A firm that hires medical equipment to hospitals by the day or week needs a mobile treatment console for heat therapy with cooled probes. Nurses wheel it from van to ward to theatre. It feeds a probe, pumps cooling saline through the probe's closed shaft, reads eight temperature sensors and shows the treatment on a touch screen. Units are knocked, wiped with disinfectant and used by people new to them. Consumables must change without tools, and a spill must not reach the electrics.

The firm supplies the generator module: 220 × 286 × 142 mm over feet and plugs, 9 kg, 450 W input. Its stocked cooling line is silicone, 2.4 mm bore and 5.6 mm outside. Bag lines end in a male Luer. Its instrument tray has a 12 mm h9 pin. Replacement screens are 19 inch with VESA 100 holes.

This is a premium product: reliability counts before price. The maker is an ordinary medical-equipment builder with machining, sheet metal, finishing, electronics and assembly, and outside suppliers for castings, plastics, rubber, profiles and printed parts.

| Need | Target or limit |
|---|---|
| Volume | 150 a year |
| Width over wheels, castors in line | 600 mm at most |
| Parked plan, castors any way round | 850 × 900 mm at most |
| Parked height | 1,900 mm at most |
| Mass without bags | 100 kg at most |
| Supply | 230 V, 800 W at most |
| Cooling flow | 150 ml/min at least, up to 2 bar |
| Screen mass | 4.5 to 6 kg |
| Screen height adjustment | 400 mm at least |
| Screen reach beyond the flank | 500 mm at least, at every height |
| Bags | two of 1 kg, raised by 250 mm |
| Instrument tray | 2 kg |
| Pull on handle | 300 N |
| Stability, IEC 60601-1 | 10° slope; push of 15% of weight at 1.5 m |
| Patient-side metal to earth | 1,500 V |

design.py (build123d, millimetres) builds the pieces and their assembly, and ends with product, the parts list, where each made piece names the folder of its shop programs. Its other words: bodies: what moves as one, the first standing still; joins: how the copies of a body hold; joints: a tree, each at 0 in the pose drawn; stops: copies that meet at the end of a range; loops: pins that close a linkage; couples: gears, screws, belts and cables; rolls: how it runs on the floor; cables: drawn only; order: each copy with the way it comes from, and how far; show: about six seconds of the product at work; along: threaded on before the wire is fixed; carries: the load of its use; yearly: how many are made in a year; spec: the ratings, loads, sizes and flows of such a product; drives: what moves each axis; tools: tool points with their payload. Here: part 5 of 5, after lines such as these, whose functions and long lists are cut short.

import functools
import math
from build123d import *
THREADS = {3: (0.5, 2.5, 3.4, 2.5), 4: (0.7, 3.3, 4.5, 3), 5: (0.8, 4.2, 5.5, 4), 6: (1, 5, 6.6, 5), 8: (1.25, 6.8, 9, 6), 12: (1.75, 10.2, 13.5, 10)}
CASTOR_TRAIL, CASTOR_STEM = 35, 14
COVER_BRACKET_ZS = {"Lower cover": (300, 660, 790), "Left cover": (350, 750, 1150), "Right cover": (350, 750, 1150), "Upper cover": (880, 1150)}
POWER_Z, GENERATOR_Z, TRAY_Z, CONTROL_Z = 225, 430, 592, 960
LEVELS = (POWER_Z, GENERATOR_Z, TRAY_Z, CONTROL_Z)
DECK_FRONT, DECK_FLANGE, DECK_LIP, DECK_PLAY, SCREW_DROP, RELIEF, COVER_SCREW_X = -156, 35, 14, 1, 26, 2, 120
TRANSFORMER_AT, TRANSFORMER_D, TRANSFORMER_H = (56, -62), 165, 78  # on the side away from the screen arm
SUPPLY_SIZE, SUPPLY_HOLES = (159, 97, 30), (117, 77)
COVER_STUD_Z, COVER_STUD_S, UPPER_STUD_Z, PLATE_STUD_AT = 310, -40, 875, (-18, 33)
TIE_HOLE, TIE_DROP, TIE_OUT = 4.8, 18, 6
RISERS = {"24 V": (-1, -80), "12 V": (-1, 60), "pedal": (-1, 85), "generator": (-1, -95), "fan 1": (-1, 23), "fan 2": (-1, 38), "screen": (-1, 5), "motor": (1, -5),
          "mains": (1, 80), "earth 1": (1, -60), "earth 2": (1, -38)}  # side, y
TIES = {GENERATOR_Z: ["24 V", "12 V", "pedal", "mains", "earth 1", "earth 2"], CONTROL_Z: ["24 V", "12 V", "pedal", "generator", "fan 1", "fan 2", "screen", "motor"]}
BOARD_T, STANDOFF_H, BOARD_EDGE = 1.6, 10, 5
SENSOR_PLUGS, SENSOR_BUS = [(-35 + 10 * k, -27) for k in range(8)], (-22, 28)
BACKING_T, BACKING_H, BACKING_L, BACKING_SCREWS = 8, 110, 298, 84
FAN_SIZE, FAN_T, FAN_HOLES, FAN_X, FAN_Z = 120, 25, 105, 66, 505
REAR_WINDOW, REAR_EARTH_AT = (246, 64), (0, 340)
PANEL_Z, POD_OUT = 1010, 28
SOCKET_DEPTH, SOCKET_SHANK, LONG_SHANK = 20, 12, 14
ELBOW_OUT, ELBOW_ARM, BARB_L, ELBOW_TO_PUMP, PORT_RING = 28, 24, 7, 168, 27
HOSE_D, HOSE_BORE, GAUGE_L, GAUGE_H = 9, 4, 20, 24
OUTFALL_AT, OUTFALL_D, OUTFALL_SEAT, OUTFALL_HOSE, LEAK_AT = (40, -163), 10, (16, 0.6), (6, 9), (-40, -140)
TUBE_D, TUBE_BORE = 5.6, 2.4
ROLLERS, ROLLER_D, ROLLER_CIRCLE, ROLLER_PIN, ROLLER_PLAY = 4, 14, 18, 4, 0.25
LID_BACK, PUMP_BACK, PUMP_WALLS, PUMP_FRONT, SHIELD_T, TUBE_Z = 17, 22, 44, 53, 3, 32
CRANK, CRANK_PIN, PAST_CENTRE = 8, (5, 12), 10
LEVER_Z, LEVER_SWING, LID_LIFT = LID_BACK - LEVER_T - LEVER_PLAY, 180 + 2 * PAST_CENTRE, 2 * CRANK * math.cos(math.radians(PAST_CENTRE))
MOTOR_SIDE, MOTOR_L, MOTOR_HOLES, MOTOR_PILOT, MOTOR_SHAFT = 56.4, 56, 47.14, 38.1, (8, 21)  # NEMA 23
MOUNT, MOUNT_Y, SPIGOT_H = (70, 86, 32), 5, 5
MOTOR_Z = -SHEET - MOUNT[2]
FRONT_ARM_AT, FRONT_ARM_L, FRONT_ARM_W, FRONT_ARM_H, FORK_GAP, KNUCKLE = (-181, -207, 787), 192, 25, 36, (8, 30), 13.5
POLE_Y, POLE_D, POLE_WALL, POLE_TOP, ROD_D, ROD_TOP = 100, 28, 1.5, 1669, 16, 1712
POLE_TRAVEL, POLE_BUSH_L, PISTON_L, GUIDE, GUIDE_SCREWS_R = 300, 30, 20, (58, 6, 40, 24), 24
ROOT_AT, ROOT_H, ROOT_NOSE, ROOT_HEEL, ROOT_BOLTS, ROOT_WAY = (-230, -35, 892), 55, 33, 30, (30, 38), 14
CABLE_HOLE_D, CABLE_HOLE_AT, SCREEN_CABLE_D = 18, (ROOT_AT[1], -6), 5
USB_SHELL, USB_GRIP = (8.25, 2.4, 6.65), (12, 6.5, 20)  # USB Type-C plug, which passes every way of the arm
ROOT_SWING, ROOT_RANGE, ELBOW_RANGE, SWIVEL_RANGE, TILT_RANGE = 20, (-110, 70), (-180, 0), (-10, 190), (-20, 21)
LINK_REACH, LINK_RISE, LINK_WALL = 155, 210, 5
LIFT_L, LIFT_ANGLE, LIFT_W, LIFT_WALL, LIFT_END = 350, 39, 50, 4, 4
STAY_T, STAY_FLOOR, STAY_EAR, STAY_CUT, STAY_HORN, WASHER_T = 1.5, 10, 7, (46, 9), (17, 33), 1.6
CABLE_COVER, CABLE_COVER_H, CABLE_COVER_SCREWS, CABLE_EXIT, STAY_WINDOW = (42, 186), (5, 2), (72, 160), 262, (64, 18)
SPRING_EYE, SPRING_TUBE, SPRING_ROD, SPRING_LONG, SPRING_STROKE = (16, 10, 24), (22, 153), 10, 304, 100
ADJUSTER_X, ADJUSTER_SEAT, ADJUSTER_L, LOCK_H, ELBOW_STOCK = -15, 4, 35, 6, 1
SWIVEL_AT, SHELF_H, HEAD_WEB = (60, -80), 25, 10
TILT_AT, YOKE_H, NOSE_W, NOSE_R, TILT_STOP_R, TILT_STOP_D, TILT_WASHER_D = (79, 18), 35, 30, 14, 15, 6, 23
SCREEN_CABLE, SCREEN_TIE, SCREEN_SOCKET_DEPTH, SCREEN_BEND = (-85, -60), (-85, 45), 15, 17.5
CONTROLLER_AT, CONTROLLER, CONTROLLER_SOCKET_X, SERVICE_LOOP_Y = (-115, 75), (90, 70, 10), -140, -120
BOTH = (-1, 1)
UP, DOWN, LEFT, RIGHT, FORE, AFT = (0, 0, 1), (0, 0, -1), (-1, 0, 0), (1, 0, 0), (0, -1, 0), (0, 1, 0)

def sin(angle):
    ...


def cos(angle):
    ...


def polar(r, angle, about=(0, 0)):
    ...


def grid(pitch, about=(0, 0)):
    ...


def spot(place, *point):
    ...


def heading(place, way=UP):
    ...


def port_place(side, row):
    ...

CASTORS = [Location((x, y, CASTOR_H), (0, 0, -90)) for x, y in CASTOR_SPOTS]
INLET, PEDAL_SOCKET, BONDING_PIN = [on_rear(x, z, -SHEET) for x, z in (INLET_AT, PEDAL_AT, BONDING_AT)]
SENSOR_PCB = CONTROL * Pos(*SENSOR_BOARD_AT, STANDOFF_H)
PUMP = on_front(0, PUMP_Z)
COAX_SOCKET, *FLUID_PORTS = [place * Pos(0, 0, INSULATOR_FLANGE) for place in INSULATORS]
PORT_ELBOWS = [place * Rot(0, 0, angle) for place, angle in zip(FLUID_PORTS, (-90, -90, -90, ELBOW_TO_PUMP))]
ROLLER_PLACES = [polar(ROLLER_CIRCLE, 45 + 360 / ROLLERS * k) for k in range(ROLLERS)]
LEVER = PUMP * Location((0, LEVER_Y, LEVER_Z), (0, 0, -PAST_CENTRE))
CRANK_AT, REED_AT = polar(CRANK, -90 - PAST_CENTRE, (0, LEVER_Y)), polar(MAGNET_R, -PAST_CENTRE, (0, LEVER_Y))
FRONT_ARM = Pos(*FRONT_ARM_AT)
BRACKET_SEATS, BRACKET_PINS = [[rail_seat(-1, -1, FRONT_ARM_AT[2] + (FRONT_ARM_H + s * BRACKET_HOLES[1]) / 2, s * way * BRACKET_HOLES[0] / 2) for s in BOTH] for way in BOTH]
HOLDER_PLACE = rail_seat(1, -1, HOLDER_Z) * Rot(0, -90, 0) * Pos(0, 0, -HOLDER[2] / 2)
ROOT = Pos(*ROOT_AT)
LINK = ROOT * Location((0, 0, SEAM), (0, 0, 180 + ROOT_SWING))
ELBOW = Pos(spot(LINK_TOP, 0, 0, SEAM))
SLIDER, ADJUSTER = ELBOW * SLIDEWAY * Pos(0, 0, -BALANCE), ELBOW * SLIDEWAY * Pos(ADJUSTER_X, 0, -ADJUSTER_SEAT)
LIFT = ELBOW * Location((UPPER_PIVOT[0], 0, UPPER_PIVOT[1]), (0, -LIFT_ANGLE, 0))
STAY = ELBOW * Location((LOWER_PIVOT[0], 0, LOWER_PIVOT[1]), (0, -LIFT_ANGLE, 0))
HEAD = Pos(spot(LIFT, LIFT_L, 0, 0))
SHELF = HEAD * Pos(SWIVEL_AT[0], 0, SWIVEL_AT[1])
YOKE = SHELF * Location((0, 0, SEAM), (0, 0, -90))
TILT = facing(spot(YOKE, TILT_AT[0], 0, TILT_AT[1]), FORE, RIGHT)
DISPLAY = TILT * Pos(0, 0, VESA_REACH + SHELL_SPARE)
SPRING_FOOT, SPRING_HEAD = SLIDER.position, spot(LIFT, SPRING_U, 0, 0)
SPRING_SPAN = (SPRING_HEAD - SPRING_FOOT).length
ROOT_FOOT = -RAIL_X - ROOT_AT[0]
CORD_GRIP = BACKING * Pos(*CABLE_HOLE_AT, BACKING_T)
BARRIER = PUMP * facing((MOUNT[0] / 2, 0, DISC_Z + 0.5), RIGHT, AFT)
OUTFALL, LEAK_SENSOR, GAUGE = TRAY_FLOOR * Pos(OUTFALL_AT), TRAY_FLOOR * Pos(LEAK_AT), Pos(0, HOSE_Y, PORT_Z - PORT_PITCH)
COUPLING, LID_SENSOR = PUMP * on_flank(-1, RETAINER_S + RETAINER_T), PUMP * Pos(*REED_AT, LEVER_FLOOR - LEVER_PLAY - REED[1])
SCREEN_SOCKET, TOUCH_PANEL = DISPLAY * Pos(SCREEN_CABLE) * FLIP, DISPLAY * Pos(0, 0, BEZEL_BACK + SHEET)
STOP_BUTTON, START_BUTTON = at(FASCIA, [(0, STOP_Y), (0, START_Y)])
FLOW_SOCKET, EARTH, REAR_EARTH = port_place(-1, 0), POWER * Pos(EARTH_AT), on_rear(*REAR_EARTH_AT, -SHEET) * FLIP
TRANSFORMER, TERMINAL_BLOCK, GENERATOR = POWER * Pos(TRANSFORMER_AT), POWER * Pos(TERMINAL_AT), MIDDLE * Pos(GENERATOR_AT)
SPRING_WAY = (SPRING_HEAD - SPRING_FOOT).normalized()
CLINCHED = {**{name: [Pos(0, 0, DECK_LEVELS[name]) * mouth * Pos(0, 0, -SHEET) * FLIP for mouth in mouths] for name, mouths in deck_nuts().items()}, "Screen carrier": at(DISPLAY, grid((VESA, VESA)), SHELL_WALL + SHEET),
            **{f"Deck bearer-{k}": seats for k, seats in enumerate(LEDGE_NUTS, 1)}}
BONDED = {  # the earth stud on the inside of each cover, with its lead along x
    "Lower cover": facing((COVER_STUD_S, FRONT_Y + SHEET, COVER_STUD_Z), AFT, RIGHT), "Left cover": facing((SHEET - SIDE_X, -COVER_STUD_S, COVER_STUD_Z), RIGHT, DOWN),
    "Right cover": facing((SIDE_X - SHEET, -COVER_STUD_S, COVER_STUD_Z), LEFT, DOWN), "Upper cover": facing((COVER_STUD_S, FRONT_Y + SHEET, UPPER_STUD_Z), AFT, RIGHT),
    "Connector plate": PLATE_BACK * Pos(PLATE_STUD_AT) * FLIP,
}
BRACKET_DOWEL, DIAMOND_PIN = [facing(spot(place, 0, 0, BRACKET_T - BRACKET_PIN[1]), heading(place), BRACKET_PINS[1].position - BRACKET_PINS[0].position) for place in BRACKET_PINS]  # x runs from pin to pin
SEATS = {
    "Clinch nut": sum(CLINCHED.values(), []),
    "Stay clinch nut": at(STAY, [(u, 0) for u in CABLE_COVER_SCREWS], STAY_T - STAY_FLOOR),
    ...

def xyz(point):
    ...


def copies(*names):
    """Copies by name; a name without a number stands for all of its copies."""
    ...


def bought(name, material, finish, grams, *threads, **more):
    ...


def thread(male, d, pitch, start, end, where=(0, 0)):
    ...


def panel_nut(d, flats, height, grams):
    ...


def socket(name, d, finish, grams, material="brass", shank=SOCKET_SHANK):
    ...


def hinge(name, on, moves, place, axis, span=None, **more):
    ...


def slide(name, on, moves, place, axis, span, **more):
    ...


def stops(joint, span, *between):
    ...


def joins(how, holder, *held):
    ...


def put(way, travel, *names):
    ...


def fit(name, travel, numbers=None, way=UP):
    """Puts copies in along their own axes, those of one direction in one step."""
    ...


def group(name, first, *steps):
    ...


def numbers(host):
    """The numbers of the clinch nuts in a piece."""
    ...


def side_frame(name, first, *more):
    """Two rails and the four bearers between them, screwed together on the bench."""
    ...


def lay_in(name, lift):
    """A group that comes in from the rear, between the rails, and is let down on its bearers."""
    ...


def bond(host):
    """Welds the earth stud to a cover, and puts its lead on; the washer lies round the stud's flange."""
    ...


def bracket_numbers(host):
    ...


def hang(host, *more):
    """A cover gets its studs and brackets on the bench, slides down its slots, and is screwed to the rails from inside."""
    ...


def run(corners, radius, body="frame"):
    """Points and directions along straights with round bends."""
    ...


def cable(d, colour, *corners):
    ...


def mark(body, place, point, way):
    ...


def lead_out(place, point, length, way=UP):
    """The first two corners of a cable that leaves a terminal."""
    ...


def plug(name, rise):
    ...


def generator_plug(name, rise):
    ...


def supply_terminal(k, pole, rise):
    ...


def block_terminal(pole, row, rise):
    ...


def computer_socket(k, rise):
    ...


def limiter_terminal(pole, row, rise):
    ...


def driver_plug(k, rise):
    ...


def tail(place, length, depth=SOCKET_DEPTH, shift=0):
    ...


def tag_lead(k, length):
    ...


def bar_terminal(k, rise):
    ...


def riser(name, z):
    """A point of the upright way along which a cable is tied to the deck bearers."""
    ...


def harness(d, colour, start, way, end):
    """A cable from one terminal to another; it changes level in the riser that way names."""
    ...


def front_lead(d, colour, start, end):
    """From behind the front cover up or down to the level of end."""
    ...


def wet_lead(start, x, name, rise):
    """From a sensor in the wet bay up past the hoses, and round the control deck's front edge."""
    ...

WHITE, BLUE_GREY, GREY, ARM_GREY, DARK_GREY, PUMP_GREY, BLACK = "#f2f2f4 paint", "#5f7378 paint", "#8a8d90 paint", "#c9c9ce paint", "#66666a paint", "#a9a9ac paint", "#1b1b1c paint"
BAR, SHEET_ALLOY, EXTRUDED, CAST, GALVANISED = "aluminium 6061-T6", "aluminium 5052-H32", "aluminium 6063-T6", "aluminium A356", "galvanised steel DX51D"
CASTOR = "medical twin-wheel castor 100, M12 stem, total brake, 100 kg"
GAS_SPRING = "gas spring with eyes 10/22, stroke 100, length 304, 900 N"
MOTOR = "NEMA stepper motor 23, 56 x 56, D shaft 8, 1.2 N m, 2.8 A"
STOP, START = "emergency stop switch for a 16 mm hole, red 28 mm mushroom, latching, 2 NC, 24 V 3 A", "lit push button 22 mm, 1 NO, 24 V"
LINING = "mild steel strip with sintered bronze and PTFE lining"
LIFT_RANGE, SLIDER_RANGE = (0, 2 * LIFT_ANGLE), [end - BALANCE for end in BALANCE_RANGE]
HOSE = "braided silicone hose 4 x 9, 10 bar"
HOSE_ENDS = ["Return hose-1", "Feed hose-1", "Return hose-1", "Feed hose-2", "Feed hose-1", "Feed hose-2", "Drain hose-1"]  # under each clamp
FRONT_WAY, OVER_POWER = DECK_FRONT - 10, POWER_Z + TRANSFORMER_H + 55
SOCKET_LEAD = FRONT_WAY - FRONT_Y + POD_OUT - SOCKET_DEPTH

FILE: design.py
STANDARD = {
    "ISO4762 M4x12": ["Motor screw"], "ISO4762 M4x14": ["Holder screw"], "ISO4762 M4x45": ["Mount screw"], "ISO4762 M4x60": ["Pump screw"],
    "ISO4762 M5x14": ["Backing screw", "Generator screw"], "ISO4762 M6x20": ["Root bolt"], "ISO4762 M6x25": ["Rail bolt"], "ISO4762 M6x35": ["Balance screw"],
    "ISO4762 M8x20": ["Transformer bolt"], "ISO4762 M8x25": ["Handle bolt"], "ISO4762 M8x60": ["Tilt bolt"],
    "ISO7380 M3x4": ["Supply screw"],  # the supplies take 2 mm of screw at most
    "ISO7380 M3x5": ["Cable cover screw"], "ISO7380 M3x8": ["Board screw", "Grip screw", "Barrier screw"], "ISO7380 M3x10": ["Shield screw", "Screen screw"],
    "ISO7380 M4x8": ["Rear screw", "Cover screw", "Terminal screw", "Limiter screw", "Computer screw", "Driver screw"], "ISO7380 M4x10": ["VESA screw", "Deck screw"],
    "ISO7380 M4x12": ["Guide screw", "Earth bar screw", "Tray screw"], "ISO7380 M4x16": ["Seal screw"], "ISO7380 M5x8": ["Bearer screw"],
    "ISO7380 M6x20": ["Top screw", "Bracket screw"], "ISO10642 M3x10": ["Inlet screw"], "ISO10642 M4x12": ["Band screw"], "ISO10642 M6x35": ["Front pivot screw"],
    # The front pivot screw, the set screws, the pump's screws and the castors' stems go in with thread lock, which isn't listed
    "ISO4026 M4x6": ["Hub screw", "Bush screw"], "ISO4026 M4x10": ["Eccentric screw"], "ISO4026 M5x6": ["Guide set screw"], "TAPPING 4.2x13": ["Surround screw"], "TAPPING 4.8x13": ["Fan screw"],
    "ISO4032 M3": ["Plate nut"], "ISO4032 M6": ["Bonding nut"], "ISO10511 M3": ["Inlet nut"], "ISO10511 M4": ["Earth nut"], "ISO7040 M5": ["Generator nut", "Stay nut"], "ISO7040 M8": ["Tilt nut"],
    "CLINCH M3": ["Stay clinch nut"], "CLINCH M4": ["Clinch nut"], "STANDOFF M3x12": ["Standoff"], "STUD M4x10": ["Earth stud"], "ISO7089 M6": ["Earth washer"], "ISO7089 M8": ["Tilt bolt washer"],
    "ISO2338 4x12": ["Face pin"], "ISO2338 4x18": ["Roller pin"], "ISO2338 4x24": ["Piston pin"], "ISO2338 5x12": ["Crank pin"], "ISO2338 5x50": ["Lid guide"],
    "ISO2338 6x18": ["Bracket pin"], "ISO2338 6x40": ["Tilt stop pin"], "ISO2338 8x20": ["Anchor pin"], "NYLON M6": ["Stay washer"], "MAGNET 3x1": ["Lid magnet"],
    "BEARING 6801": ["Rear bearing inner ring", "Rear bearing outer ring"], "BEARING 688": ["Front bearing inner ring", "Front bearing outer ring"],
}
SHOWING = {"Band screw": WHITE, **dict.fromkeys(["Shield screw", "Grip screw", "Top screw", "Rear screw", "Seal screw", "Front pivot screw", "Holder screw", "Bracket screw"], "stainless steel")}

MADE = [
    ("cast iron", BLUE_GREY, ["Base"]),
    (EXTRUDED, BLUE_GREY, ["Front left rail", "Front right rail", "Rear left rail", "Rear right rail"]),
    (EXTRUDED, WHITE, ["Front band", "Rear band"]),
    (SHEET_ALLOY, WHITE, ["Lower cover", "Upper cover", "Left port plate", "Right port plate"]),
    (SHEET_ALLOY, GREY, ["Left cover", "Right cover"]),
    (SHEET_ALLOY, PUMP_GREY, ["Pump shield"]),
    (SHEET_ALLOY, "aluminium", ["Splash guard"]),
    ("steel DC01", GREY, ["Rear cover"]),
    ("steel DC01", BLACK, ["Lift stay"]),
    ("mild steel S235", BLACK, ["Screen plate"]),
    (GALVANISED, "zinc steel", ["Deck bearer", "Cover bracket", "Power deck", "Generator deck", "Control deck", "Top plate", "Screen carrier"]),
    ("mild steel S235", "zinc steel", ["Backing plate"]),
    ("stainless steel 304", "stainless steel", ["Handle", "Handle rosette", "Pole tube", "Pole rod", "Bag hook", "Speed disc", "Lid lever"]),
    ("stainless steel 303", "stainless steel", ["Pump rotor", "Drive hub", "Lever pin"]),
    ("stainless steel 420", "stainless steel", ["Swivel pin"]),  # bar that comes hardened and tempered to 500 MPa yield
    ("brass C360", "nickel", ["Pole bush"]),
    ("brass C360", "brass", ["Spring slider"]),
    (CAST, ARM_GREY, ["Arm root", "Lower link", "Elbow", "Lift link", "Arm head", "Yoke"]),
    (BAR, PUMP_GREY, ["Pump body", "Pump face"]),
    (BAR, DARK_GREY, ["Connector plate", "Front arm", "Front bracket"]),
    (BAR, ARM_GREY, ["Line holder"]),
    (BAR, BLACK, ["Bezel"]),
    (BAR, "aluminium", ["Motor mount", "Pole guide"]),
    ("acetal (POM)", "black plastic", ["Lid grip", "Tray bush"]),
    ("acetal (POM)", "#a9a9ac plastic", ["Pump lid", "Insulating bush", "Insulating cup"]),
    ("acetal (POM)", "white plastic", ["Pump roller", "Pole piston"]),
    ("ABS V0", "white plastic", ["Top cap", "Panel surround", "Drip tray"]),
    ("ABS V0", "#8a8d90 plastic", ["Side niche"]),
    ("ABS V0", "black plastic", ["Rear shell"]),
    ("PA12", "black plastic", ["Cable cover"]),
    ("rubber EPDM", "black rubber", ["Line jaw", "Pole seal", "Tube retainer"]),
    ("foam", "black rubber", ["Panel gasket"]),
    ("FR4", "green plastic", ["Control board", "Sensor board"]),
]

product = {
    "name": "Mobile treatment console with screen arm and roller pump",
    "yearly": 150,
    "pieces": {
        **{name: {"folder": name.lower().replace(" ", "_"), "material": material, "finish": finish} for material, finish, names in MADE for name in names},
        **{name: {"bought": size, **({"finish": SHOWING[name]} if name in SHOWING else {})} for size, names in STANDARD.items() for name in names},
        "Castor stem": bought(CASTOR, "zinc steel", "zinc steel", 48, thread(True, 12, 1.75, 0, CASTOR_STEM)),
        "Castor body": bought(CASTOR, "PA6-GF30", "#d4d4d2 plastic", 260),
        "Castor pedal": bought(CASTOR, "PA6-GF30", "#2b2b2d plastic", 20),
        "Castor wheel": bought(CASTOR, "PA6", "#2b2b2d plastic", 130),
        "Gas spring tube": bought(GAS_SPRING, "mild steel S235", "black paint", 170),
        "Gas spring rod": bought(GAS_SPRING, "steel C35", "chrome", 115),
        "Link pin": bought("dowel pin with pulling thread ISO 8735, 8 m6 x 45, M5", "bearing steel 100Cr6", "ground steel", 16),
        "Eye pin": bought("dowel pin with pulling thread ISO 8735, 8 m6 x 30, M5", "bearing steel 100Cr6", "ground steel", 10),
        "Diamond pin": bought("diamond locating pin, shank 6 m6 x 12, head 6 f7 x 6, hardened", "bearing steel 100Cr6", "ground steel", 3.6),
        "Lock screw": bought("hollow lock screw M12 x 6, socket 6 through, with locking patch", "steel, 45H", "black steel", 3.5, thread(True, 12, 1.75, 0, LOCK_H)),
        "Stay disc": bought("disc spring DIN 2093 A, 10 x 5.2 x 0.5, 325 N", "spring steel 51CrV4", "phosphated, dark grey", 0.22, flexible=True),
        "Tilt disc": bought("disc spring DIN 2093 A, 16 x 8.2 x 0.9, 1010 N", "spring steel 51CrV4", "phosphated, dark grey", 1.05),
        # Wrapped bushes and the spring pin are sold oversize for their holes; they are drawn at the holes' sizes
        "Rest pin": bought("slotted spring pin ISO 8752 8 x 28, stainless", "stainless steel 304", "stainless steel", 6.5),
        "Thrust bush": bought("PTFE-lined plain bearing with collar, 20 / 23 / 30, 11.5 long", LINING, "tin-plated steel", 12),
        "Guide bush": bought("wrapped composite bush 20 x 23 x 10", LINING, "tin-plated steel", 7.5),
        "Link bush": bought("wrapped composite bush 8 x 10 x 10, sized after pressing", LINING, "tin-plated steel", 2.1),
        "Stay bush": bought("wrapped composite bush 6 x 8 x 10", LINING, "tin-plated steel", 1.6),
        "Friction screw": bought("set screw with brass tip and locking patch M5 x 10, socket 2.5", "steel, 45H", "black steel", 1, thread(True, 5, 0.8, 1.5, 10)),
        "Thumb screw": bought("fluted hand screw M4 x 10 with brass tip, head 20", "stainless steel 303", "stainless steel", 15, thread(True, 4, 0.7, 0, 10)),
        "Stay bolt": bought("shoulder screw 6 x 40, M5, ISO 7379", "stainless steel 303", "stainless steel", 13, thread(True, 5, 0.8, -40, -49.5)),
        "Tilt washer": bought("friction washer of phenolic laminate, 8.2 x 23 x 1.6", "bakelite", "#4a3524 plastic", 0.8),
        "Pole buffer": bought("push-in buffer of rubber for a 25 mm bore, 20 high", "rubber", "black rubber", 7),
        "Cable tie": bought("push-mount cable tie 3.6 wide, for a 4.8 mm hole", "PA6", "white plastic", 0.6),
        "Screen tie": bought("push-mount cable tie 3.6 wide, for a 4.8 mm hole in 3 mm sheet", "PA6", "black plastic", 0.6),
        "Edge grommet": bought("oblong grommet of rubber for a 64 x 18 slot in 1.5 mm sheet", "rubber", "black rubber", 1.6),
        "Hose clamp": bought("stepless ear clamp 9, 5 wide", "stainless steel 304", "stainless steel", 0.7),
        "Front washer": bought("plastic washer M6, 6.4 x 12 x 1, thin, nylon", "PA6", "black plastic", 0.1),
        "Plate stud": bought("weld stud M3 x 8, ISO 13918 PT, aluminium", SHEET_ALLOY, "aluminium", 0.2, thread(True, 3, 0.5, 2, 8)),
        "Bonding stud": bought("weld stud M4 x 10, ISO 13918 PT, aluminium", SHEET_ALLOY, "aluminium", 0.4, thread(True, 4, 0.7, 1.8, 10)),
        "Cover stud": bought("weld stud M4 x 8, ISO 13918 PT, aluminium", SHEET_ALLOY, "aluminium", 0.3, thread(True, 4, 0.7, 1.8, 8)),
        "Cover nut": bought("serrated flange nut M4, class 8, zinc plated", "steel, class 8", "zinc steel", 1.46, thread(False, 4, 0.7, 0, 4.6)),
        "Screen socket": socket("panel socket USB Type-C, M16, with a lead of 250 mm", 16, "nickel", 14),
        "Screen plug": bought("USB plug, USB-C, moulded on a 5 mm cable for DisplayPort, data and 3 A", "PVC", "black plastic", 4),
        "Bearing plug": bought("push-in plug of rubber for a 12 mm hole", "rubber", "#3a3432 rubber", 0.5),
        "Cord grip": bought("split strain relief grommet of rubber, for 5 mm cable and an 18 mm hole", "rubber", "black rubber", 3.5),
        "Mains inlet": bought("IEC 60320 C14 inlet 250 V 10 A with filter, two-pole switch and two fuses T5A", "PA6", "black plastic", 45),
        "Bonding pin": bought("equipotential bonding pin DIN 42801, M6", "brass", "nickel", 11, thread(True, 6, 1, 0, -14)),
        "Earth terminal": bought("crimp ring terminal M4, 1.5 to 2.5 mm2", "copper", "tin-plated steel", 1.2),
        "Earth bar": bought("earth terminal bar, 8 ways, brass", "brass", "brass", 48),
        "Terminal block": bought("terminal block 4 poles, 400 V 20 A, touch-proof", "PA6", "grey plastic", 40),
        "Inrush limiter": bought("inrush current limiter 230 V 16 A, 20 ohm with bypass relay and thermal fuse", "PA6", "grey plastic", 60),
        "Transformer": bought("medical isolating transformer 230 V / 230 V 800 VA, toroidal, with thermal cut-out", "laminated steel", "#2c2c30 plastic", 7200, thread(False, 8, 1.25, 0, 24)),
        "Pump supply": bought("enclosed medical power supply 230 V to 24 V 6.5 A 150 W", "aluminium", "aluminium", 480, *[thread(False, 3, 0.5, 0, 2.5, p) for p in grid(SUPPLY_HOLES)]),
        "Computer supply": bought("enclosed medical power supply 230 V to 12 V 12.5 A 150 W", "aluminium", "aluminium", 480, *[thread(False, 3, 0.5, 0, 2.5, p) for p in grid(SUPPLY_HOLES)]),
        "Generator": bought("shielded generator module 230 V 450 W, floating 150 W output, type BF, with heat sink and interlock input", "aluminium", "aluminium", 9000),
        "Computer": bought("fanless embedded computer 12 V 25 W, with RS-232, and USB-C for picture, touch and 12 V 3 A", "aluminium", "#33363a paint", 650),
        "Stepper driver": bought("stepper driver 20 to 50 V 4.2 A, step and direction", "aluminium", "black paint", 230),
        "Fan": bought("fan 120 x 25, 24 V 3 W", "PBT-GF30", "black plastic", 150),
        "Touch panel": bought("19 inch LCD module 396 x 324 with capacitive touch glass and USB-C controller, 12 V 22 W", "glass", "#3f6674 plastic", 2900),
        "Pump motor": bought(MOTOR, "laminated steel", "black paint", 690),
        "Motor shaft": bought(MOTOR, "stainless steel 303", "ground steel", 10),
        "Light barrier": bought("fork light barrier 5 V, 3.5 gap, with flange, potted, with lead, IP67", "PC", "black plastic", 4),
        "Lid sensor": bought("reed switch 2.75 x 10, 1 NO, potted, with leads, IP67", "PA6", "black plastic", 0.2),
        "Stop button": bought(STOP, "PA6", "black plastic", 10, thread(True, 16, 1, -10, 0)),
        "Stop head": bought(STOP, "PA6", "#d8241c plastic", 6),
        "Start button": bought(START, "stainless steel 304", "stainless steel", 30, thread(True, 22, 1, -16, 0)),
        "Start cap": bought(START, "PC", "#7fdcc0 plastic", 2),
        # Each kind of socket takes a plug of its own size: thermistor 8, probe 10, flow sensor 12, pedal 14
        "Sensor socket": socket("insulated push-pull socket M12, 2 poles, 1500 V to the panel, for a thermistor", 12, "#b4b4b8 plastic", 4, "PPSU"),
        "Probe socket": socket("insulated push-pull socket M14, 4 poles, 500 V 5 A, 1500 V to the panel", 14, "#b4b4b8 plastic", 6, "PPSU"),
        "Flow socket": socket("push-pull socket M16, 3 poles, for a flow sensor, sealed, with potted back and lead, IP67", 16, "#2c2c2c plastic", 24),
        "Pedal socket": socket("push-pull socket M18, 2 poles, 24 V 1 A, for a foot switch", 18, "chrome", 30),
        "Coax socket": socket("coaxial bulkhead socket type N, M16", 16, "nickel", 24, shank=LONG_SHANK),
        "Sensor nut": panel_nut(12, 14, 2, 1.1), "Port nut": panel_nut(16, 19, 2.5, 2.4), "Probe nut": panel_nut(14, 17, 2.5, 2), "Pedal nut": panel_nut(18, 22, 2.5, 3.5),
        "Panel nut": panel_nut(16, 19, 2.5, 2.4), "Start nut": panel_nut(22, 25, 3, 4), "Outfall nut": panel_nut(OUTFALL_D, 13, 2.5, 1.4),
        "Fluid port": bought("panel quick coupling M16 with a barb for 4 mm hose", "stainless steel 316", "stainless steel", 38, thread(True, 16, 1, -LONG_SHANK, 0)),
        "Port elbow": bought("elbow insert for a quick coupling, with a barb for 2.4 mm tube", "PP", "white plastic", 2.5),
        "Probe line ring": bought("release ring 21 x 27 for a quick coupling", "PP", "#3c5a9a plastic", 0.5),
        "Pump line ring": bought("release ring 21 x 25 for a quick coupling", "PP", "#4a4a4c plastic", 0.3),
        "Pump barb": bought("hose barb M6 for 6 mm hose", "PP", "white plastic", 2, thread(True, 6, 1, 0, -8)),
        "Tube coupling": bought("female Luer with a barb for 2.4 mm tube", "PP", "white plastic", 0.4),
        "Pump tube": bought("silicone pump tube 2.4 x 1.6 wall", "silicone", "#ececec rubber", 4, tube=TUBE_D),
        "Return hose": bought(HOSE, "silicone", "#ececec rubber", 19), "Feed hose": bought(HOSE, "silicone", "#ececec rubber", 9),
        "Drain hose": bought("silicone hose 6 x 9", "silicone", "#ececec rubber", 17),
        "Outfall": bought("tank outlet M10 with sealing lip and a barb for 6 mm hose", "PP", "white plastic", 1.2, thread(True, OUTFALL_D, 1, -9, 0)),
        "Pressure sensor": bought("flow-through pressure sensor 5 V, 0 to 6 bar, 1500 V to the fluid, with barbs for 4 mm hose, potted, with lead, IP67", "PPSU", "black plastic", 12),
        "Leak sensor": bought("optical spot leak sensor 5 V, open collector, conducts while dry, potted, with lead, IP67", "PC", "black plastic", 5),
        "Saline bag": bought("saline bag 500 ml", "PP", "#e9e9f0 plastic", 540, prop=True),
    },
    "bodies": {
        "frame": ["Base-1"],
        "lower link": copies("Lower link", "Thrust bush-1", "Guide bush-1", "Friction screw-1", "Swivel pin-2"),
        "elbow": copies("Elbow", "Thrust bush-2", "Guide bush-2", "Friction screw-2", "Link bush-1", "Link bush-2", "Stay bush-1", "Stay bush-2", "Lock screw"),
        "slider": copies("Spring slider", "Anchor pin"),
        "balance screw": copies("Balance screw"),
        "lift link": copies("Lift link", "Link pin", "Eye pin"),
        "lift stay": copies("Lift stay", "Stay washer", "Stay bolt", "Stay disc", "Stay nut", "Stay clinch nut", "Edge grommet", "Cable cover", "Cable cover screw"),
        "spring rod": copies("Gas spring rod"),
        "spring tube": copies("Gas spring tube"),
        "head": copies("Arm head", "Link bush-3", "Link bush-4", "Stay bush-3", "Stay bush-4", "Swivel pin-3"),
        "yoke": copies("Yoke", "Thrust bush-3", "Guide bush-3", "Friction screw-3", "Tilt stop pin"),
        "screen": copies("Screen plate", "Tilt washer", "Tilt bolt", "Tilt bolt washer", "Tilt disc", "Tilt nut", "VESA screw", "Rear shell", "Screen socket", "Panel nut-4", "Screen plug-2", "Screen plug-3", "Screen tie",
                         "Screen carrier", "Touch panel", "Panel gasket", "Bezel", "Screen screw", *[f"Clinch nut-{k}" for k in numbers("Screen carrier")]),
        "front arm": copies("Front arm", "Front washer", "Front pivot screw", "Tray bush"),
        "pole rod": copies("Pole rod", "Pole piston", "Piston pin", "Bag hook", "Saline bag"),
        "rotor": copies("Pump rotor", "Roller pin", "Rear bearing inner ring", "Front bearing inner ring", "Drive hub", "Hub screw", "Speed disc", "Motor shaft"),
        **{f"roller {k}": [f"Pump roller-{k}"] for k in range(1, ROLLERS + 1)},
        "pump lid": copies("Pump lid", "Lid grip", "Grip screw"),
        "lid lever": copies("Lid lever", "Crank pin", "Lid magnet"),
        "stop head": copies("Stop head"),
        "start cap": copies("Start cap"),
        **{f"castor {k}": [f"Castor body-{k}", f"Castor pedal-{k}"] for k in range(1, 5)},
        **{f"wheel {k}": [f"Castor wheel-{k}"] for k in range(1, 9)},
    },
    "joins": [
        *[[f"Clinch nut-{k}", *copies(host), "press"] for host in CLINCHED for k in numbers(host)],
        *joins("press", "Power deck", "Earth stud-1"),
        *joins("press", "Rear cover", "Earth stud-2"),
        *joins("press", "Control deck", "Standoff"),
        *joins("press", "Lift stay", "Stay clinch nut"),
        *joins("snap", "Lift stay", "Edge grommet"),
        *[[tie, f"Deck bearer-{k}", "snap"] for tie, k in zip(copies("Cable tie"), [1 + LEVELS.index(z) + len(LEVELS) * (RISERS[name][0] > 0) for z in TIES for name in TIES[z]])],
        *[[stud, f"{host}-1", "weld"] for stud, host in zip(copies("Bonding stud"), BONDED)],
        *[[f"Cover stud-{k}", f"{host}-1", "weld"] for host in COVER_BRACKET_ZS for k in bracket_numbers(host)],
        *joins("glue", "Right cover", "Side niche"),
        *joins("glue", "Bezel", "Panel gasket"),
        *joins("press", "Backing plate", "Cord grip"),
        *joins("press", "Arm root", "Swivel pin-1"),
        *joins("press", "Lower link", "Swivel pin-2", "Thrust bush-1", "Guide bush-1"),
        *joins("press", "Elbow", "Thrust bush-2", "Guide bush-2", "Link bush-1", "Link bush-2", "Stay bush-1", "Stay bush-2"),
        *joins("press", "Spring slider", "Anchor pin"),
        *joins("press", "Lift link", "Link pin", "Eye pin"),
        *joins("press", "Arm head", "Swivel pin-3", "Link bush-3", "Link bush-4", "Stay bush-3", "Stay bush-4"),
        *joins("press", "Yoke", "Thrust bush-3", "Guide bush-3", "Tilt stop pin"),
        *joins("snap", "Rear shell", "Screen tie"),
        # The springs in the USB sockets, which grip the plugs, aren't drawn
        *[[plug, *copies(socket), "press"] for plug, socket in zip(copies("Screen plug"), ("Computer", "Screen socket", "Touch panel"))],
        *joins("press", "Front bracket", "Bracket pin", "Diamond pin"),
        *joins("snap", "Front arm", "Tray bush"),
        *joins("glue", "Line holder", "Line jaw"),
        *joins("press", "Pole tube", "Rest pin", "Pole buffer"),
        *joins("press", "Pole rod", "Piston pin"),
        *joins("weld", "Pole rod", "Bag hook"),
        *[[f"Saline bag-{k}", f"Bag hook-{k}", "linked"] for k in (1, 2)],
        *joins("weld", "Connector plate", "Plate stud"),
        # Each coupling comes with its release ring, and latches and seals its elbow inside
        *[[part, port, "press"] for parts in (copies("Probe line ring", "Pump line ring"), copies("Port elbow")) for part, port in zip(parts, copies("Fluid port"))],
        # Hoses and the pump's tube are drawn at their own size on the barbs that stretch them
        *[[hose, barb, "press"] for hose, barb in zip(HOSE_ENDS, copies("Fluid port", "Pressure sensor", "Pressure sensor", "Outfall"))],
        *[[clamp, hose, "crimp"] for clamp, hose in zip(copies("Hose clamp"), HOSE_ENDS)],
        *joins("glue", "Drip tray", "Leak sensor"),
        *joins("press", "Pump tube", "Tube coupling", "Port elbow-4"),
        *joins("clamp", "Pump tube", "Tube retainer"),
        *joins("press", "Pump body", "Lid guide", "Face pin"),
        *joins("glue", "Pump body", "Lid sensor", "Tube retainer"),
        *joins("press", "Pump shield", "Bearing plug"),
        *joins("press", "Pump rotor", "Roller pin", "Rear bearing inner ring", "Front bearing inner ring"),
        *joins("glue", "Drive hub", "Speed disc"),
        *joins("press", "Lid lever", "Crank pin"),
        *joins("glue", "Lid lever", "Lid magnet"),
    ],
    "joints": [
        hinge("root", "frame", "lower link", ROOT, UP, ROOT_RANGE, holds_by=["Friction screw-1", "Swivel pin-1"], after={"elbow": -160}),
        hinge("elbow", "lower link", "elbow", ELBOW, UP, ELBOW_RANGE, holds_by=["Friction screw-2", "Swivel pin-2"]),
        hinge("lift", "elbow", "lift link", LIFT, AFT, LIFT_RANGE, holds_by=["Stay washer-1", "Elbow-1"], after={"elbow": -90}),
        hinge("stay", "elbow", "lift stay", STAY, AFT),
        hinge("level", "lift stay", "head", spot(STAY, LIFT_L, 0, 0), AFT),
        hinge("balance screw", "elbow", "balance screw", ADJUSTER, heading(ADJUSTER), [360 * end / THREADS[6][0] for end in SLIDER_RANGE],
              holds_by=["Balance screw-1", "Spring slider-1"], after={"elbow": -90, "lift": LIFT_ANGLE}),  # it is set with the link level
        slide("balance", "elbow", "slider", SLIDER, heading(SLIDER, DOWN), SLIDER_RANGE),
        hinge("spring foot", "slider", "spring rod", SPRING_FOOT, AFT),
        slide("spring stroke", "spring rod", "spring tube", SPRING_HEAD, SPRING_WAY, (SPRING_LONG - SPRING_STROKE - SPRING_SPAN, SPRING_LONG - SPRING_SPAN)),
        hinge("swivel", "head", "yoke", SHELF, UP, SWIVEL_RANGE, holds_by=["Friction screw-3", "Swivel pin-3"], after={"elbow": -90}),
        hinge("tilt", "yoke", "screen", TILT, RIGHT, TILT_RANGE, holds_by=["Tilt washer-1", "Yoke-1"], after={"elbow": -90, "swivel": 90}),
        hinge("front arm", "frame", "front arm", FRONT_ARM, DOWN, (0, 90), holds_by=["Front washer-1", "Front bracket-1"]),
        slide("pole", "frame", "pole rod", (0, POLE_Y, POLE_TOP), UP, (0, POLE_TRAVEL), holds_by=["Thumb screw-1", "Pole rod-1"]),
        hinge("pump", "frame", "rotor", PUMP, AFT),
        *[hinge(f"roller {k}", "rotor", f"roller {k}", place, AFT) for k, place in enumerate(SEATS["Pump roller"], 1)],
        hinge("lid lever", "frame", "lid lever", LEVER, FORE, (0, LEVER_SWING)),
        slide("lid", "frame", "pump lid", PUMP, UP, (round(LID_LIFT / 2 - CRANK - 0.05, 1), round(LID_LIFT / 2 + CRANK + 0.05, 1))),
        slide("stop", "frame", "stop head", STOP_BUTTON, AFT, (0, 4)),
        slide("start", "frame", "start cap", START_BUTTON, AFT, (0, 3)),
        *[hinge(f"castor {k}", "frame", f"castor {k}", place, UP) for k, place in enumerate(CASTORS, 1)],
        *[hinge(f"wheel {k}", f"castor {(k + 1) // 2}", f"wheel {k}", place, LEFT) for k, place in enumerate(SEATS["Castor wheel"], 1)],
    ],
    "loops": [
        {"between": ["lift link", "head"], "at": xyz(HEAD), "axis": AFT},
        {"between": ["spring tube", "lift link"], "at": xyz(SPRING_HEAD), "axis": AFT},
        {"between": ["pump lid", "lid lever"], "type": "slot", "at": xyz(spot(PUMP, *CRANK_AT, LID_BACK + 3)), "axis": FORE, "along": RIGHT},
    ],
    "couples": [{"follows": "balance", "drive": "balance screw", "ratio": THREADS[6][0] / 360, "between": ["Spring slider-1", "Balance screw-1"]}],
    "stops": [
        *stops("root", ROOT_RANGE, ("Arm root", "Lower link")),
        *stops("elbow", ELBOW_RANGE, ("Lower link", "Elbow")),
        *stops("lift", LIFT_RANGE, ("Lift link", "Arm head"), ("Lift link", "Elbow")),
        *stops("swivel", SWIVEL_RANGE, ("Arm head", "Yoke")),
        *stops("tilt", TILT_RANGE, ("Tilt stop pin", "Screen plate")),
        *stops("front arm", (0, 90), ("Front arm", "Front bracket")),
        *stops("pole", (0, POLE_TRAVEL), ("Pole rod", "Pole buffer"), ("Pole piston", "Pole bush")),
        *stops("balance", SLIDER_RANGE, ("Spring slider", "Elbow")),
        *stops("lid lever", (0, LEVER_SWING), ("Lid lever", "Pump body")),
    ],
    "drives": [{"joint": "pump", "by": ["Pump motor-1", "Motor shaft-1"], "rated": 0.6, "peak": 0.9, "speed": 1800}],  # the motor holds 1.2 N m, and gives less as it turns
    "tools": [{"on": "Tray bush-1", "at": xyz(spot(FRONT_ARM, FRONT_ARM_L, 0, FRONT_ARM_H)), "payload_kg": 2},
              {"on": "Screen plate-1", "at": xyz(DISPLAY), "payload_kg": 0}],  # the arm's whole load is the screen, which is drawn
    "rolls": {"along": AFT, "wheels": [[f"wheel {k}", f"Castor wheel-{k}"] for k in range(1, 9)]},
    "carries": [{"on": ["Tray bush-1"], "newtons": 20}, {"on": copies("Bag hook"), "newtons": 20}, {"on": ["Handle-1"], "newtons": 300}],
    # Rails of the supply:
    #   230 V, 3.5 A: inlet with switch and fuses, inrush limiter (15 A peak), isolating transformer, terminal block; from there the generator (2 A) and both supplies
    #   24 V, 6.5 A: pump supply to the control board (fuse 5 A); its stop relay feeds the stepper driver (2.8 A a phase), and its plugs both fans (0.13 A each) and the start button's lamp
    #   12 V, 12.5 A: computer supply to the computer (2 A) and on, in the screen's USB-C cable, to the touch panel (1.8 A)
    #   5 V, 0.2 A: switching regulator on the control board, for the processor, the RS-232 driver, the light barrier and the flow, pressure and leak sensors
    #   5 V floating, 10 mA: isolated converter on the sensor board, for the thermistors' converter; a digital isolator carries its data
    #   Patient: the generator's output floats, and so does the saline. Their sockets and ports are of plastic, or sit in insulating bushes
    #   Earth: the inlet's lead has a stud of its own on the power deck; the earth bar there takes a lead from each cover, the connector plate and the bonding pin.
    #     Decks, bearers, rails, base and the arm's root are screwed together on bare faces.
    # The stop button's first contact drops the relay, its second opens the generator's interlock. Gates and a watchdog on the control board cut the generator's
    # output unless the pedal is down, and both it and the pump unless the lid's lever is latched, the tray dry and the processor alive. Light barrier, start button,
    # flow socket and pressure sensor each have an input there too, and the eight thermistor sockets one on the sensor board.
    "cables": [
        *[step for side, colour in zip(BOTH, ("brown", "blue")) for step in (
            front_lead(3, colour, lead_out(INLET, (7 * side, -15.5, -32), 25, DOWN), limiter_terminal(-side, 1, 42)),
            harness(3, colour, limiter_terminal(-side, -1, 89), None, lead_out(TRANSFORMER, (*polar(60, 65 + 5 * side), TRANSFORMER_H), 35)))],
        # The inlet's earth lead is longer than live and neutral, and the rear cover's lets it stand 300 mm off
        cable(3, "green", *lead_out(INLET, (0, -11.5, -32), 40, DOWN), spot(EARTH, -5, -20, 70), spot(EARTH, 34, 0, 70), *tag_lead(0, 15.7)[::-1]),
        cable(3, "green", *tag_lead(6, 25), (-100, 100, REAR_EARTH_AT[1]), (-60, 20, REAR_EARTH_AT[1]), *bar_terminal(6, REAR_EARTH_AT[1] - POWER_Z - 7)[::-1]),
        harness(3, "green", tail(BONDING_PIN, 25, 14), None, bar_terminal(0, 40)),
        *[cable(3, "green", *tag_lead(k, 20), *via, *bar_terminal(k, rise)[::-1]) for k, via, rise in (
            (1, [(5, FRONT_WAY, COVER_STUD_Z + 20), (20, DECK_FRONT + 20, OVER_POWER)], OVER_POWER - POWER_Z - 7), (2, [], 40), (3, [], 40),
            (4, [(25, FRONT_WAY, UPPER_STUD_Z), riser("earth 1", UPPER_STUD_Z), riser("earth 1", OVER_POWER)], OVER_POWER - POWER_Z - 7))],
        cable(3, "green", *tag_lead(5, 12), (12, FRONT_WAY, PANEL_Z + PLATE_STUD_AT[1]), (12, FRONT_WAY, 900), riser("earth 2", 900), riser("earth 2", OVER_POWER), *bar_terminal(5, OVER_POWER - POWER_Z - 7)[::-1]),
        harness(5, "black", lead_out(TRANSFORMER, (55, 30, TRANSFORMER_H), 35), None, block_terminal(0, -1, 99)),
        harness(5, "black", block_terminal(1, -1, 50), None, supply_terminal(0, -2, 47)),
        harness(5, "black", block_terminal(0, 1, 50), None, supply_terminal(1, -2, 47)),
        harness(6, "black", block_terminal(3, 1, 70), "mains", generator_plug("mains", 35)),
        harness(5, "red", supply_terminal(0, 2, 130), "24 V", plug("supply", 70)),
        harness(5, "red", supply_terminal(1, 2, 115), "12 V", computer_socket(0, 70)),
        harness(5, "red", plug("pump power", 60), None, driver_plug(0, 60)),
        harness(4, "grey", plug("step", 40), None, driver_plug(-1, 40)),
        harness(5, "black", driver_plug(1, 50), "motor", lead_out(PUMP, (0, MOTOR_SIDE / 2, MOTOR_Z - MOTOR_L + 8), 110, AFT)),
        harness(4, "grey", plug("computer", 60), None, computer_socket(1, 30)),
        harness(4, "grey", plug("sensors", 30), None, lead_out(SENSOR_PCB, (*SENSOR_BUS, BOARD_T + 6), 30)),
        harness(4, "grey", plug("generator", 45), "generator", generator_plug("control", 50)),
        harness(3, "grey", plug("pedal", 30), "pedal", tail(PEDAL_SOCKET, 45)),
        *[harness(3, "black", plug(f"fan {k}", 20 * k), f"fan {k}", lead_out(place, (0, -FAN_SIZE / 2, FAN_T / 2), 70, FORE)) for k, place in enumerate(SEATS["Fan"], 1)],
        front_lead(4, "yellow", tail(STOP_BUTTON, SOCKET_LEAD - 14, 34, -3), plug("stop", 65)),
        front_lead(3, "yellow", tail(STOP_BUTTON, SOCKET_LEAD - 14, 34, 3), generator_plug("interlock", 230)),
        front_lead(3, "grey", tail(START_BUTTON, SOCKET_LEAD - 10, 30), plug("start", 80)),
        front_lead(2, "grey", tail(LID_SENSOR, FRONT_WAY - LID_SENSOR.position.Y, 0), plug("lid", 115)),
        cable(3, "grey", *lead_out(BARRIER, (0, 0, 8), 25), (MOUNT[0] / 2 + 33, FRONT_WAY, CONTROL_Z + 150), *plug("speed", 132)[::-1]),
        wet_lead(tail(FLOW_SOCKET, 20), -55, "flow", 47),
        wet_lead(lead_out(GAUGE, (0, 0, GAUGE_H), 30), -20, "pressure", 55),
        wet_lead(lead_out(LEAK_SENSOR, (0, 0, 11), 30), LEAK_AT[0], "leak", 35),
        front_lead(5, "blue", tail(COAX_SOCKET, SOCKET_LEAD - 4), generator_plug("coax", 240)),
        *[front_lead(4, "black", tail(place, SOCKET_LEAD - 1 - 5 * k), generator_plug(f"probe {k + 1}", 270 + 20 * k)) for k, place in enumerate(SEATS["Probe socket"])],
        *[front_lead(2.5, "white", tail(place, SOCKET_LEAD + 3 - 3 * (k % 5)), lead_out(SENSOR_PCB, (*SENSOR_PLUGS[k], BOARD_T + 6), 135 - 5 * k)) for k, place in enumerate(SEATS["Sensor socket"])],

        {"d": SCREEN_CABLE_D, "finish": "black rubber", "through": [
            *run([*lead_out(SEATS["Screen plug"][0], (0, 0, USB_GRIP[2]), 25), riser("screen", CONTROL_Z + 93), riser("screen", 805), (-95, ROOT_AT[1], 805), spot(CORD_GRIP, 0, 0, 40),
                  spot(CORD_GRIP, 0, 0, -BACKING_T - ROOT_FOOT), spot(ROOT, 0, 0, -10)], 19),
            *run([spot(LINK, *p) for p in ((0, 0, 20), (0, 0, 42), (LINK_REACH, 0, LINK_RISE - 38), (LINK_REACH, 0, LINK_RISE - 10))], 25, "lower link"),
            mark("elbow", ELBOW, (0, 0, 30), UP), mark("elbow", ELBOW, (0, 18, 48), AFT), mark("elbow", ELBOW, (21, 41, 39), (1, 0.25, -0.7)),
            mark("lift stay", STAY, (12, 30, -9.5), (0.55, -0.8, -0.25)), mark("lift stay", STAY, (28, 15.5, -9.5), (1, -0.3, 0.15)), mark("lift stay", STAY, (48, 14, -4.8), (1, 0, 0.1)),
            mark("lift stay", STAY, (200, 12, -5.5), RIGHT), mark("lift stay", STAY, (CABLE_EXIT, 0, -STAY_FLOOR), (1, 0, -0.8)),
            # A loop under the head gives the lift its slack; the swivel only twists the cable in its pin, and the arch above it takes the tilt
            mark("head", HEAD, (-38, 0, -145), (0.4, 0, -1)), mark("head", HEAD, (15, 0, -192), RIGHT), mark("head", SHELF, (0, 0, -65), UP), mark("head", SHELF, (0, 0, -SHELF_H), UP),
            mark("yoke", YOKE, (0, 0, YOKE_H), UP), mark("screen", DISPLAY, (-42, 100, -56), (-0.85, 0, 1)),
            *run([spot(DISPLAY, SCREEN_TIE[0], y, z) for y, z in ((SCREEN_TIE[1] + 5, -TIE_OUT), (SCREEN_TIE[1] - 20, -TIE_OUT), (SCREEN_CABLE[1] + 35, -50), (SCREEN_CABLE[1], -50), (SCREEN_CABLE[1], -2.5 - USB_GRIP[2]))], SCREEN_BEND, "screen")]},
        # The socket's lead has a loop, so that the shell can be laid aside before its plug is drawn
        {"d": SCREEN_CABLE_D, "finish": "black rubber", "through": run([
            spot(DISPLAY, *SCREEN_CABLE, SCREEN_SOCKET_DEPTH), *[spot(TOUCH_PANEL, x, y, -CONTROLLER[2] / 2) for x, y in (SCREEN_CABLE, (SCREEN_CABLE[0], SERVICE_LOOP_Y), (CONTROLLER_SOCKET_X, SERVICE_LOOP_Y))],
            spot(SEATS["Screen plug"][2], 0, 0, USB_GRIP[2])], SCREEN_BEND, "screen")},
    ],
    "order": [
        {"put": ["Base-1"]},
        *[step for k in range(1, 5) for step in put(DOWN, 30, f"Castor stem-{k}", f"Castor body-{k}", f"Castor pedal-{k}", f"Castor wheel-{2 * k - 1}", f"Castor wheel-{2 * k}")],
        *side_frame("left", 1, put(RIGHT, 30, "Backing plate"), fit("Backing screw", 25)), *side_frame("right", 5),
        *put(UP, 30, "@left frame"), *put(UP, 30, "@right frame"), *fit("Rail bolt", 170),
        *fit("Cable tie", 60), *hang("Lower cover"), *hang("Upper cover"),
        *[step for side, name in zip(BOTH, ("Left port plate", "Right port plate")) for step in put(heading(port_place(side, 0)), 100, name)],
        *fit("Insulating bush", 120, range(2, 6)), *fit("Insulating cup", 40, range(2, 6), DOWN), *fit("Fluid port", 120), *fit("Probe line ring", 120), *fit("Pump line ring", 120), *fit("Port elbow", 120),
        *put(heading(FLOW_SOCKET), 120, "Flow socket"), *fit("Port nut", 40), *fit("Panel nut", 40, [3]),
        # The drain hose is clamped to the tray on the bench, and its free end is let into the base while the tower is still empty
        *group("tray", ["Drip tray"], put(UP, 40, "Outfall", "Leak sensor"), put(DOWN, 30, "Outfall nut"), put(DOWN, 30, "Drain hose"), [{"put": ["Hose clamp-7"], "along": "Drain hose-1"}]),
        *lay_in("@tray", 35), *fit("Tray screw", 40, (1, 2)),
        *group("power", ["Power deck"], fit("Clinch nut", 12, numbers("Power deck")), put(DOWN, 50, "Earth stud-1"),
               put(AFT, 50, "Mains inlet", "Bonding pin", "Pedal socket"), fit("Inlet screw", 30), fit("Inlet nut", 40), put(FORE, 40, "Bonding nut", "Pedal nut"),
               put(UP, 100, "Transformer", "Pump supply", "Computer supply", "Inrush limiter", "Terminal block", "Earth bar"),
               put(DOWN, 70, "Transformer bolt"), fit("Supply screw", 50), fit("Limiter screw", 90), fit("Terminal screw", 90), fit("Earth bar screw", 90), fit("Earth terminal", 90, [1]), fit("Earth nut", 90, [1])),
        *lay_in("@power", 5), *fit("Deck screw", 100, range(1, 5)),
        *group("generator", ["Generator deck"], fit("Clinch nut", 12, numbers("Generator deck")), put(UP, 30, "Generator"), fit("Generator screw", 160), fit("Generator nut", 50)),
        *lay_in("@generator", 5), *fit("Deck screw", 100, range(5, 9)),
        *group("control", ["Control deck"], fit("Clinch nut", 12, numbers("Control deck")), put(DOWN, 50, "Standoff"), put(UP, 30, "Computer", "Stepper driver", "Pole guide-1"),
               fit("Computer screw", 60), fit("Driver screw", 60), fit("Guide screw", 60), put(UP, 60, "Control board", "Sensor board"), fit("Board screw", 60)),
        *lay_in("@control", 5), *fit("Deck screw", 100, range(9, 13)), *fit("Screen plug", 30, [1]),
        *hang("Left cover"), *hang("Right cover", put(LEFT, 30, "Side niche")),
        *group("rotor", ["Pump rotor"], *[put(heading(PUMP, (x, y, 0)).normalized(), 30, f"Pump roller-{k}") for k, (x, y) in enumerate(ROLLER_PLACES, 1)], fit("Roller pin", 40),
               put(AFT, 45, "Rear bearing inner ring", "Rear bearing outer ring"), put(FORE, 20, "Front bearing inner ring", "Front bearing outer ring")),
        *group("lever", ["Lid lever"], put(FORE, 20, "Crank pin"), put(AFT, 20, "Lid magnet")),
        *group("lid", ["Pump lid"], put(FORE, 20, "Lid grip"), fit("Grip screw", 20), put(AFT, 20, "@lever")),
        *group("pump head", ["Pump body"], put(AFT, 40, "Lid sensor"), fit("Pump barb", 30), fit("Lid guide", 60), fit("Face pin", 20), put(FORE, 30, "Tube retainer"), put(FORE, 70, "@rotor"),
               put(FORE, 30, "Pump face"), put(UP, 80, "@lid"), put(AFT, 30, "Lever pin"), put(UP, 30, "Eccentric screw")),
        *put(FORE, 100, "@pump head"),
        *group("pump motor", ["Pump motor", "Motor shaft"], put(FORE, 30, "Drive hub"), put(UP, 40, "Hub screw"), put(FORE, 30, "Speed disc"), put(FORE, 50, "Motor mount"), fit("Motor screw", 70),
               put(RIGHT, 40, "Light barrier"), fit("Barrier screw", 25)),
        *put(AFT, 470, "@pump motor"), *fit("Mount screw", 70), *fit("Pump screw", 80),
        *put(AFT, 450, "Return hose"), {"put": ["Hose clamp-1", "Hose clamp-3"], "along": "Return hose-1"},
        *group("feed", ["Pressure sensor"], put(LEFT, 20, "Feed hose-1"), put(RIGHT, 20, "Feed hose-2"), [{"put": [f"Hose clamp-{k + 4}"], "along": f"Feed hose-{k}"} for k in (1, 2)]),
        *put(AFT, 450, "@feed"), *[{"put": [f"Hose clamp-{2 * k}"], "along": f"Feed hose-{k}"} for k in (1, 2)],
        *lay_in("Splash guard-1", 5), *fit("Tray screw", 40, (3, 4)),
        *put(FORE, 30, "Pump shield"), *fit("Shield screw", 30), *put(FORE, 30, "Bearing plug"),
        *group("panel", ["Connector plate"], fit("Plate stud", 20), bond("Connector plate"), fit("Probe socket", 30), fit("Sensor socket", 30), put(FORE, 45, "Start button", "Start cap"),
               put(FORE, 45, "Stop button", "Stop head"), fit("Insulating bush", 20, [1]), fit("Insulating cup", 20, [1], DOWN), put(FORE, 30, "Coax socket"),
               fit("Probe nut", 40), fit("Sensor nut", 40), fit("Panel nut", 40, (1, 2)), put(AFT, 40, "Start nut"), put(AFT, 70, "Panel surround"), fit("Plate nut", 60)),
        *put(FORE, 100, "@panel"), *fit("Surround screw", 25),
        *group("top", ["Top plate"], fit("Clinch nut", 12, numbers("Top plate"))),
        *put(UP, 60, "@top"), *put(UP, 40, "Top cap"), *fit("Top screw", 40), *put(UP, 30, "Pole seal"), *put(UP, 30, "Pole guide-2"), *fit("Seal screw", 40),
        *group("hanger", ["Pole rod"], put(LEFT, 20, "Bag hook-1"), put(RIGHT, 20, "Bag hook-2"), put(DOWN, 370, "Pole bush"), put(DOWN, 30, "Pole piston"), put(RIGHT, 40, "Piston pin")),
        *group("pole", ["Pole tube"], put(RIGHT, 40, "Rest pin"), put(UP, 380, "Pole buffer"), put(UP, 370, "@hanger"), put(FORE, 20, "Bush screw"), put(AFT, 20, "Thumb screw")),
        *put(UP, 280, "@pole"), *fit("Guide set screw", 20),
        *group("bracket", ["Front bracket"], put(heading(BRACKET_DOWEL, DOWN), 30, "Bracket pin", "Diamond pin")),
        *put(heading(BRACKET_SEATS[0]), 100, "@bracket"), *fit("Bracket screw", 40),
        *group("front arm", ["Front arm"], put(UP, 50, "Tray bush"), put(LEFT, 30, "Front washer")),
        *put(FORE, 100, "@front arm"), *put(UP, 50, "Front pivot screw"),
        *group("holder", ["Line holder"], put(heading(HOLDER_PLACE), 20, "Line jaw")),
        *put(heading(HOLDER_PLACE, RIGHT), 100, "@holder"), *fit("Holder screw", 60),
        *group("root", ["Arm root"], fit("Swivel pin", 30, [1])),
        *put(LEFT, 150, "@root"), {"put": copies("Root bolt", "Cord grip"), "path": [[40, 0, 0], [0, 400, 0]]},
        *group("lower link", ["Lower link"], fit("Guide bush", 40, [1], DOWN), fit("Thrust bush", 30, [1], DOWN), fit("Swivel pin", 30, [2])),
        {"put": ["@lower link"], "path": [[0, 0, 35], [-100, 0, 0]]}, *fit("Friction screw", 30, [1]),
        *group("head", ["Arm head"], fit("Swivel pin", 120, [3]), fit("Link bush", 20, (3, 4)), fit("Stay bush", 20, (3, 4))),
        *group("stay", ["Lift stay"], fit("Stay clinch nut", 50), put(heading(STAY, DOWN), 20, "Edge grommet")),
        # The spring is pinned slack, with the slider at the bottom of its screw; the screw then loads it
        *group("spring", ["Gas spring rod", "Gas spring tube"], put(heading(SLIDER, LEFT), 30, "Spring slider"), put(AFT, 40, "Anchor pin")),
        *group("lift", ["Elbow"], fit("Guide bush", 40, [2], DOWN), fit("Thrust bush", 30, [2], DOWN), fit("Link bush", 20, (1, 2)), fit("Stay bush", 20, (1, 2)),
               [{"put": ["@spring"], "path": [xyz(heading(SLIDER, way)) for way in ((0, 0, -4), (50, 0, 0))]}],
               put(heading(ADJUSTER), 60, "Balance screw"), put(heading(ADJUSTER), 30, "Lock screw"), put(heading(LIFT), 60, "Lift link"), put(AFT, 60, "Eye pin"),
               put(heading(LIFT, DOWN), 80, "@stay"), put(heading(LIFT, (cos(4), 0, -sin(4))), 90, "@head"), fit("Link pin", 60), put(DOWN, 60, "Stay washer-1", "Stay washer-2"), put(RIGHT, 30, "Stay washer-3", "Stay washer-4"),
               fit("Stay bolt", 70), *[put(AFT, 20, f"Stay disc-{k}", f"Stay disc-{k + 3}") for k in (1, 2, 3)], fit("Stay nut", 20), put(heading(LIFT, DOWN), 20, "Cable cover"), fit("Cable cover screw", 20)),
        *put(UP, 60, "@lift"), *fit("Friction screw", 30, [2]),
        *group("yoke", ["Yoke"], fit("Guide bush", 40, [3], DOWN), fit("Thrust bush", 30, [3], DOWN), fit("Tilt washer", 20), put(FORE, 50, "Screen plate"), put(RIGHT, 90, "Tilt stop pin"),
               fit("Tilt bolt washer", 30), put(RIGHT, 100, "Tilt bolt"), *[put(LEFT, 50, disc) for disc in copies("Tilt disc")], put(LEFT, 50, "Tilt nut")),
        *put(UP, 150, "@yoke"), *fit("Friction screw", 30, [3]),
        *group("carrier", ["Screen carrier"], fit("Clinch nut", 50, numbers("Screen carrier"))),
        *group("shell", ["Rear shell"], put(AFT, 30, "Screen socket", "Screen tie"), fit("Panel nut", 50, [4])),
        *group("screen", ["Bezel"], put(AFT, 30, "Panel gasket"), put(AFT, 30, "Touch panel"), put(AFT, 30, "@carrier"), fit("Screen plug", 20, [3]), put(AFT, 50, "@shell"), fit("Screen screw", 60)),
        *put(FORE, 100, "@screen"), *fit("VESA screw", 20), *fit("Screen plug", 20, [2]),
        *group("rear", ["Rear cover"], fit("Handle rosette", 20, (1, 2)), fit("Handle rosette", 20, (3, 4), DOWN), put(AFT, 30, "Handle"), fit("Handle bolt", 30), fit("Fan", 30), fit("Fan screw", 30),
               put(AFT, 20, "Earth stud-2"), fit("Earth terminal", 20, [7]), fit("Earth nut", 20, [7])),
        *put(AFT, 150, "@rear"), *fit("Rear screw", 20),
        *put(FORE, 260, "Front band"), *put(AFT, 280, "Rear band"), *fit("Band screw", 30),
        *[{"put": [bag], "along": hook} for bag, hook in zip(copies("Saline bag"), copies("Bag hook"))],
        # The pump's tube goes in as the user changes it: with the lid up, from the front, and down into both retainers
        {"put": ["Pump tube-1"], "path": [[0, 0, 10], [0, -60, 0]]}, *put(heading(COUPLING), 20, "Tube coupling"),
    ],
    "show": [
        {"move": {"elbow": -70, "swivel": 70, "pole": 200, "lid lever": LEVER_SWING}, "seconds": 1.4},
        {"move": {"root": 45, "elbow": -120, "swivel": 100, "lift": 50, "tilt": -15, "front arm": 80, "lid lever": 0}, "seconds": 1.6},
        {"move": {"pump": 1080}, "seconds": 1.5, "steady": True},
        {"move": {"root": 0, "elbow": -70, "swivel": 70, "lift": 0, "tilt": 0, "front arm": 0, "pole": 0}, "seconds": 1.2},
        {"move": {"elbow": 0, "swivel": 0}, "seconds": 0.8},
    ],
    "spec": {
        "size": [None, None, ROD_TOP],
        "grams": 81000,
        "volts": 230, "watts": 800,
        # A disposable line leads from a bag to the coupling of the pump's tube. The pump gives 0.57 ml a turn to the lower pair of ports and the probe; the upper pair takes it back.
        # The controller stops it above 2 bar.
        "flows": [{"of": "water", "bar": 2, "bore": 1.9, **{end: xyz(spot(place, ELBOW_ARM, 0, ELBOW_OUT)) for end, place in zip(("in", "out"), PORT_ELBOWS[::2])}},
                  {"of": "water", "bar": 2, "bore": 1.9, "in": xyz(spot(COUPLING, 0, 0, 6)), "out": xyz(spot(PORT_ELBOWS[1], ELBOW_ARM, 0, ELBOW_OUT))}],
        "mates": [["Screen plate-1", "VESA 100"], ["Motor mount-1", "NEMA 23"]],
    },
}
